Subject: Wear plate for the swinging jaw of our rock crushers

We service jaw crushers in hard-rock quarries and need a replaceable plate for the swinging jaw, 300 a year. It crushes abrasive, blasted rock, and the fines must be able to drop through. We want at least 500 working hours from a plate, which we turn end for end as it wears.

The plate sits on the flat, machined face of the pitman, between cheek plates 1,100 mm apart. Leave at least 10 mm free on each side. There is 950 mm for it along the jaw, and it may stand up to 170 mm off the pitman. Full-width wedges clamp both ends. Their faces are 860 mm apart at the pitman and lean 15° towards each other going away from it. They are 30 mm high, press with 300 kN each and must be shielded from the rock. No public standard covers these fits.

We estimate the peak crushing force at 3 MN, spread over the face but carried by as few as five contacts about 30 mm square. Mean pressure on the pitman must stay under 5 MPa, and the plate must bear flat within 1 mm.

Our crane limits the plate to 1,200 kg. Our lifting tool enters from the rock side and locks with a quarter turn clockwise. Its head is 50 x 22 mm with round ends and 30 mm thick, on a 22 mm round neck. Any two lifting points must carry the plate with a factor of 5, and the tool must not be able to turn free under load.

The maker is a steel foundry with its own machine shop and heat treatment. It cannot melt high-manganese steel.

## Design

**What the rock and the crusher ask**

Three loads matter.

- Crushing: 3 MN on five contacts is 0.6 MN each. On 30 x 30 mm that is 600,000 / 900 = 667 MPa at the surface.
- Clamping: each wedge presses with 300 kN. Its 15° lean turns 300 x sin 15° = 78 kN of that into a pull towards the pitman.
- Lifting: two points share the whole weight.

The pitman sees 3 MN from crushing and 156 kN from the two wedges at no more than 5 MPa, so the back must keep about 631,000 mm² of bearing. Turning the plate end for end means that both ends, and the lifting points, must repeat after half a turn.

**Choosing the working face and the body**

| Choice | Options | Decision |
|---|---|---|
| Working face | Smooth; narrow teeth; flat-crested teeth | Flat crests. A smooth face gives fines no way down. A 20 mm crest cuts each contact to 20 x 30 mm and raises its pressure to 1,000 MPa |
| Division | Two half-width plates; one plate | One plate. It weighs about 1,025 kg, so the crane does not require a split, and a split opens a joint where fines can get behind |
| Depth | The full 170 mm; 152 mm | 152 mm. The extra 18 mm under the back adds about 130 kg and slows the quench in the core |
| Lifting points | In the crests; in the grooves | Grooves. A 60 mm hole would take the whole flat of a crest |
| Blank | Rolled plate, milled; casting | Casting. Milling the grooves alone turns about 75 kg into chips, and the lifting sockets would have to be milled from both sides |

**Teeth that press and grooves that clear**

Nine teeth run the full length at 115 mm pitch. Each regular crest is 72 mm wide before its edges are rounded to 8 mm, which leaves about 60 mm flat, twice the width of a contact. The eight grooves are 45 mm deep and about 55 mm wide at the rounded mouth. Flanks at 18° let stone out in use and let the pattern out of the sand. The 8 mm root radii leave no sharp corner to crack in the quench.

Under the grooves 107 mm of metal remains, except over the end steps and at the lifting sockets. The outer crests fall 5 mm towards the sides. Five oval outlines, 1 mm deep, are sunk in each crest.

The plate is 1,067 mm wide at the back, which leaves 16.5 mm to each cheek plate. The sides lean 10°, so this gap opens towards the crests.

**Ends that the wedges pull home**

The plate is 936 mm long and has 7 mm free at each end. A step 38 mm high is cut under each end, and its wall is the wedge seat. The wall leans 15° with the wedge, like a dovetail, so clamping along the jaw also pulls the back home. The step clears the 30 mm wedge and leaves room for a 6 mm corner radius.

The flat of the seat is about 28 mm high, so its pressure is 300,000 / (28 x 1,060) = 10 MPa.

The toothed body overhangs the seat by 38 to 48 mm and covers the wedge. Take one contact centred 15 mm from the end of a tooth, 30 mm beyond the step's corner. On a section 72 mm wide and 114 mm deep, bending is 600,000 x 30 / (72 x 114² / 6) = 115 MPa, before the stress rise at the radius. Fatigue there has still to be worked out before release.

**A back that bears where it must**

Six pockets, 280 x 75 x 25 mm, save about 21 kg and reduce the area to be machined. They lie under the middle and the two outer teeth, clear of the groove roots, where the body is thinnest.

The flat back measures 852 x 1,067 mm. Less the pockets and socket openings, about 777,000 mm² bears. With the wedges' pull, mean pressure is 3,156,000 / 777,000 = 4.1 MPa.

**Sockets that lock under load**

Four sockets sit in the second groove from each side, 536 mm apart along the teeth and 575 mm across. This pattern is centred on the plate.

- The mouth is 60 mm across at crest height and narrows downwards, so packed stone can come out.
- A 54 x 26 mm slot passes the tool's head through a ledge 30 mm thick.
- Behind it, a 62 mm chamber lets the head turn. Two lugs block the wrong direction and stop the head after a quarter turn.
- The pull then draws the head 10 mm up into a crosswise recess 26 mm wide. The 22 mm head has only about 8° of play either way there, so it cannot reach the slot.

Two sockets carry 1,025 x 9.81 / 2 = 5.0 kN each. The head bears on at least 350 mm², so the pressure is under 15 MPa.

**Material and process at 300 a year**

High-manganese steel hardens under blows and is the natural choice, but this foundry cannot melt it. Plain cast steel would yield under 667 MPa. The plate is therefore cast in 42CrMo4, quenched and tempered to 42 HRC at the crests. I estimate the yield there at 1,000 MPa, but standards promise only about 500 MPa for sections this thick, so both figures are to be tested on a casting.

| Piece | Material | Step | What it asks of the shape |
|---|---|---|---|
| Jaw plate | Alloy steel 42CrMo4 | Sand casting, teeth down, from a wooden pattern | 1.5° draft on ends and mouths; four cores for the sockets; risers on the back, where they are milled off |
| | | Stress relief, then milling | At least 9 mm of stock on back and wedge seats; the seats lean against the cope's draw, so their 15° is milled |
| | | Oil quench and temper | Radii at groove roots, steps and sockets |
| | | Straightening, then grinding | 0.5 mm off the back to restore flatness |
| | | Painting | Rounded edges; seats masked |

Casting teeth down puts the cleanest metal in the crests. A wooden pattern and resin-bonded sand suit 300 large castings a year.

**Bought parts and fitting**

The plate needs a seal for the gap at each end, which has still to be chosen. The wedges and lifting tool belong to the crusher, but the tool's collar must still be worked out, and the model does not have it. The ledge lies 67 mm below the crests and 22 mm below the groove roots, too deep to tighten a common clamp collar. A split sleeve could stand on the ledge and grip the neck above the crests, but only if the neck is free for more than 87 mm above the head. The brief does not give that length, so the tool must be measured first.

1. Lock out the crusher and clean the seats.
2. Lock the tool into the plate, lock its collar and lower the plate onto the lower wedge.
3. Centre it between the cheek plates, against the pitman.
4. Fit and tighten the other wedge, then seal the gap at each end.
5. Release the tool, run the crusher, lock it out again and retighten.

**Check against the brief**

| Target | Verdict |
|---|---|
| 10 mm free on each side | Met: 16.5 mm at the back, more at the crests |
| 950 mm along the jaw | Met: 936 mm |
| 170 mm off the pitman | Met: 152 mm |
| 1,200 kg | Met: about 1,025 kg (130.5 dm³ x 7.85) |
| Wedge fit and shielding | 15° seats under an overhang; the fit is to be tested after the quench, and fines can still enter the 7 mm gap at each end, so shielding stays open until the gap has a seal, which the model lacks |
| 3 MN on five contacts | Contact pressure of 667 MPa is below the estimated yield but above the 500 MPa that standards promise; to be tested, and if the casting falls short, its steel or heat treatment must change |
| Under 5 MPa on the pitman | Met: 4.1 MPa |
| Flat within 1 mm | To be tested after grinding |
| Turned end for end | Met: the shape repeats after 180° |
| Fines drop through | Eight open grooves; flow to be tested |
| Two lifting points, factor of 5 | Met for a pull square to the face: at five times the load, each half of the ledge takes 12.6 kN at most 15 mm from the wall, and 12,600 x 15 / (26 x 20² / 6) = 109 MPa, against 500 MPa promised; to be tested with the plate hanging steeply |
| Tool cannot turn free under load | Missed until the tool has its collar: a steady pull square to the face holds the head in its recess, but a slack sling lets it drop and turn back; also to be tested with the plate hanging steeply |
| 500 hours | To be tested |

**Trade-offs to watch**

- This steel is less tough than manganese steel and does not harden further in use. Life in hard rock is the main risk.
- Welding can crack it, and heating past its tempering temperature softens it.
- The wedge seats stay as the quench leaves them; the wedges must take up the distortion, and what they cannot must be ground off the seats.
- If the sling goes slack, the tool's head can drop out of its recess and turn back. It must stay taut throughout the lift. Since nobody can promise that while the plate settles on the lower wedge, the plate is not to be released until the tool has a collar, locked round its neck above the ledge, that keeps the head up in its recess; it adds a step to every lift.
- The full 3 MN on one end, 24 mm outside the back seat, would tip the plate with 72 kN m. The far wedge's pull resists with about 66 kN m. The spread load in the brief avoids this, but a badly placed boulder may not. The buyer has yet to say whether one can load an end like this; if so, each wedge must press with at least 330 kN.

design.py (build123d, millimetres) builds the pieces and their assembly, and ends with product, the parts list, where each made piece names the folder of its shop programs. Its other words: bodies: what moves as one, the first standing still; order: each copy with the way it comes from, and how far; part_of: the larger machine; carries: the load of its use; yearly: how many are made in a year; spec: the ratings, loads, sizes and flows of such a product.

FILE: design.py
"""Movable jaw plate for a jaw crusher with an 1,100 mm chamber: one casting, lying on its back."""
from math import cos, radians, sin, tan

from build123d import *


# Body: X runs along the teeth, Y across the crushing chamber
LENGTH, WIDTH, THICKNESS = 936, 1067, 152
SIDE_LEAN = 10  # the sides draw back from the cheek plates toward the crests
DRAFT = 1.5
SIDE_R, END_R = 4, 3

# Teeth
TEETH, PITCH = 9, 115
CREST, CREST_R, FLANK_ANGLE = 72, 8, 18
GROOVE_DEPTH, ROOT_R = 45, 8
FALL_WIDTH, FALL = 18, 5  # the two outer crests fall away toward the sides

# End steps: their walls are the seats of the crusher's clamping wedges, which pull the back onto the pitman
BACK_LENGTH, STEP_HEIGHT, STEP_R = 860, 38, 6
SEAT_ANGLE, TOE_CHAMFER = 15, 3

# Long recesses in the machined back, under the middle and the outer teeth, so that every groove keeps its full web
POCKET_SIZE, POCKET_DEPTH, POCKET_DRAFT = (280, 75), 25, 10
POCKET_PITCH = (480, 4 * PITCH)
POCKET_CORNER_R, POCKET_FLOOR_R = 30, 12

# Lifting holes for the crusher's quarter-turn lifting tool, in the second groove from each side
LIFT_SPAN, LIFT_D = (536, 5 * PITCH), 60
SLOT_LENGTH, SLOT_WIDTH = 54, 26  # passes the tool's head of 50 x 22
LEDGE_Z, LEDGE, LEDGE_R = 55, 30, 3  # the turned head bears under this ledge
CHAMBER_D = 62  # room for the head to turn
LUG_OFFSET, LUG_R = 15, 4  # two lugs in the chamber stop the head after a quarter turn
LOCK_LENGTH, LOCK_DEPTH = 70, 10  # there the load draws it into a recess, where it can turn neither way

MARKS, MARK_PITCH, MARK_SIZE = 5, 170, (128, 56)
MARK_LINE, MARK_DEPTH, MARK_DRAFT = 3, 1, 30

CRUSHING_FORCE, WEDGE_FORCE = 3_000_000, 300_000  # N, estimated for a crusher of this size

POCKET_PLACES = GridLocations(*POCKET_PITCH, 2, 3).locations
LIFT_PLACES = GridLocations(*LIFT_SPAN, 2, 2).locations
MARK_PLACES = [Pos(Z=THICKNESS) * place for place in GridLocations(MARK_PITCH, PITCH, MARKS, TEETH)]


def lean(height, angle):
    """How far a face that leans by angle moves over height."""
    return height * tan(radians(angle))


def tooth_section():
    """The section across the plate: flat crests, round-rooted grooves and leaning sides."""
    side_top = WIDTH / 2 - lean(THICKNESS - FALL, SIDE_LEAN)
    root_z = THICKNESS - GROOVE_DEPTH
    mouth = (PITCH - CREST) / 2
    root = mouth - lean(GROOVE_DEPTH, FLANK_ANGLE)
    with BuildSketch() as section:
        Polygon((0, 0), (WIDTH / 2, 0), (side_top, THICKNESS - FALL),
                (side_top - FALL_WIDTH, THICKNESS), (0, THICKNESS), align=None)
        fillet(section.vertices().group_by(Axis.Y)[1], SIDE_R)
        mirror(about=Plane.YZ)
        with GridLocations(PITCH, 0, TEETH - 1, 1):
            Polygon((-root, root_z), (root, root_z), (mouth, THICKNESS), (-mouth, THICKNESS),
                    align=None, mode=Mode.SUBTRACT)
        fillet(section.vertices().group_by(Axis.Y)[1], ROOT_R)
        fillet(section.vertices().group_by(Axis.Y)[-1], CREST_R)
    return section.sketch


def step_corners():
    """(x, z) round what the step takes from the +X end, from the inside corner down the wedge seat."""
    corner, toe = (BACK_LENGTH / 2 - lean(z, SEAT_ANGLE) for z in (STEP_HEIGHT, TOE_CHAMFER))
    out = LENGTH / 2 + 3 * STEP_HEIGHT
    return [(corner, STEP_HEIGHT), (toe, TOE_CHAMFER), (toe - 2 * TOE_CHAMFER, -TOE_CHAMFER),
            (out, -TOE_CHAMFER), (out, STEP_HEIGHT)]


def end_step():
    """The room of the step at the +X end."""
    with BuildPart() as step:
        with BuildSketch(Plane.XZ) as section:
            Polygon(*step_corners(), align=None)
            fillet(section.vertices().sort_by(Axis.X)[0], STEP_R)
        extrude(amount=WIDTH, both=True)
    return step.part


def back_pocket():
    """The room of one recess in the back."""
    with BuildPart() as pocket:
        with BuildSketch():
            RectangleRounded(*POCKET_SIZE, POCKET_CORNER_R)
        extrude(amount=POCKET_DEPTH, taper=POCKET_DRAFT)
        fillet(pocket.edges().group_by(Axis.Z)[-1], POCKET_FLOOR_R)
    return pocket.part


def lifting_mouth():
    """The room of one lifting hole above its ledge; it widens toward the crests, so that packed stone comes out."""
    with BuildPart() as mouth:
        with BuildSketch(Plane.XY.offset(THICKNESS)):
            Circle(LIFT_D / 2)
        extrude(amount=LEDGE_Z + LEDGE - THICKNESS, taper=DRAFT)
        fillet(mouth.edges().sort_by(Axis.Z)[0], LEDGE_R)
    return mouth.part


def lifting_lock():
    """The room behind the mouth: the chamber between its stop lugs, the locking recess and the slot through the ledge."""
    with BuildPart() as lock:
        with BuildSketch() as chamber:
            Circle(CHAMBER_D / 2)
            with PolarLocations(0, 2), Locations((0, LUG_OFFSET)):
                Rectangle(CHAMBER_D, CHAMBER_D, align=Align.MIN, mode=Mode.SUBTRACT)
            fillet(chamber.vertices(), LUG_R)
        extrude(amount=LEDGE_Z)
        fillet(lock.edges().group_by(Axis.Z)[-1], LEDGE_R)
        with BuildSketch():
            SlotOverall(LOCK_LENGTH, SLOT_WIDTH, rotation=90)
        extrude(amount=LEDGE_Z + LOCK_DEPTH)
        fillet(lock.edges().group_by(Axis.Z)[-1], LEDGE_R)
        with BuildSketch():
            SlotOverall(SLOT_LENGTH, SLOT_WIDTH)
        extrude(amount=LEDGE_Z + LEDGE + LEDGE_R)
    return lock.part


def chill_mark():
    """One oval outline, sunk below z = 0."""
    with BuildPart() as mark:
        with BuildSketch():
            SlotOverall(*MARK_SIZE)
            offset(amount=-MARK_LINE, mode=Mode.SUBTRACT)
        extrude(amount=-MARK_DEPTH, taper=MARK_DRAFT)
    return mark.part


def toothed_body():
    """The plate as the mould forms it, without the steps, recesses and holes."""
    with BuildPart() as body:
        with BuildSketch(Plane.YZ):
            add(tooth_section())
        extrude(amount=LENGTH, both=True)
        with BuildSketch(Plane.XZ):
            Trapezoid(LENGTH + 2 * lean(STEP_HEIGHT, DRAFT), THICKNESS, 90 - DRAFT, align=(Align.CENTER, Align.MIN))
        extrude(amount=WIDTH, both=True, mode=Mode.INTERSECT)
        faces = body.faces().sort_by(Axis.X)
        fillet([edge for end in (faces[0], faces[-1]) for edge in end.edges().sort_by(Axis.Z)[1:]], END_R)
        with Locations(*MARK_PLACES):
            add(chill_mark(), mode=Mode.SUBTRACT)
    return body.part


def make_jaw_plate():
    with BuildPart() as plate:
        add(toothed_body())
        with PolarLocations(0, 2):
            add(end_step(), mode=Mode.SUBTRACT)
        with Locations(*POCKET_PLACES):
            add(back_pocket(), mode=Mode.SUBTRACT)
        with Locations(*LIFT_PLACES):
            add([lifting_mouth(), lifting_lock()], mode=Mode.SUBTRACT)
    return plate.part


if __name__ == "__main__":
    assembly = Compound(children=[
        Location((0, 0, 0)) * make_jaw_plate(),  # Jaw plate-1
    ])

SEAT_X = BACK_LENGTH / 2 - lean(STEP_HEIGHT / 2, SEAT_ANGLE)
SEATS = [([end * SEAT_X, 0, STEP_HEIGHT / 2], [end * cos(radians(SEAT_ANGLE)), 0, sin(radians(SEAT_ANGLE))])
         for end in (-1, 1)]  # middle and normal of each wedge seat

product = {
    "name": "Movable jaw plate",
    "yearly": 300,
    "part_of": "jaw crusher",
    "pieces": {"Jaw plate": {"folder": "jaw_plate", "material": "alloy steel 42CrMo4", "finish": "#1f9fb5 paint"}},
    "bodies": {"plate": ["Jaw plate-1"]},
    "order": [{"put": ["Jaw plate-1"]}],
    "carries": [{"on": ["Jaw plate-1"], "newtons": CRUSHING_FORCE}],
    "spec": {
        "size": [LENGTH, WIDTH, THICKNESS],
        "grams": 1_000_000,
        "loads": [{"on": "Jaw plate-1", "newtons": CRUSHING_FORCE, "way": [0, 0, -1], "at": [0, 0, THICKNESS]},
                  *({"on": "Jaw plate-1", "newtons": WEDGE_FORCE, "way": [-n for n in normal], "at": at}
                    for at, normal in SEATS)],
        # These faces have no public standard
        "mates": [["Jaw plate-1", "pitman seat", [0, 0, 0], [0, 0, -1]],
                  *(["Jaw plate-1", "wedge seat", at, normal] for at, normal in SEATS),
                  *(["Jaw plate-1", "lifting tool socket", [place.position.X, place.position.Y, THICKNESS], [0, 0, 1]]
                    for place in LIFT_PLACES)],
    },
}
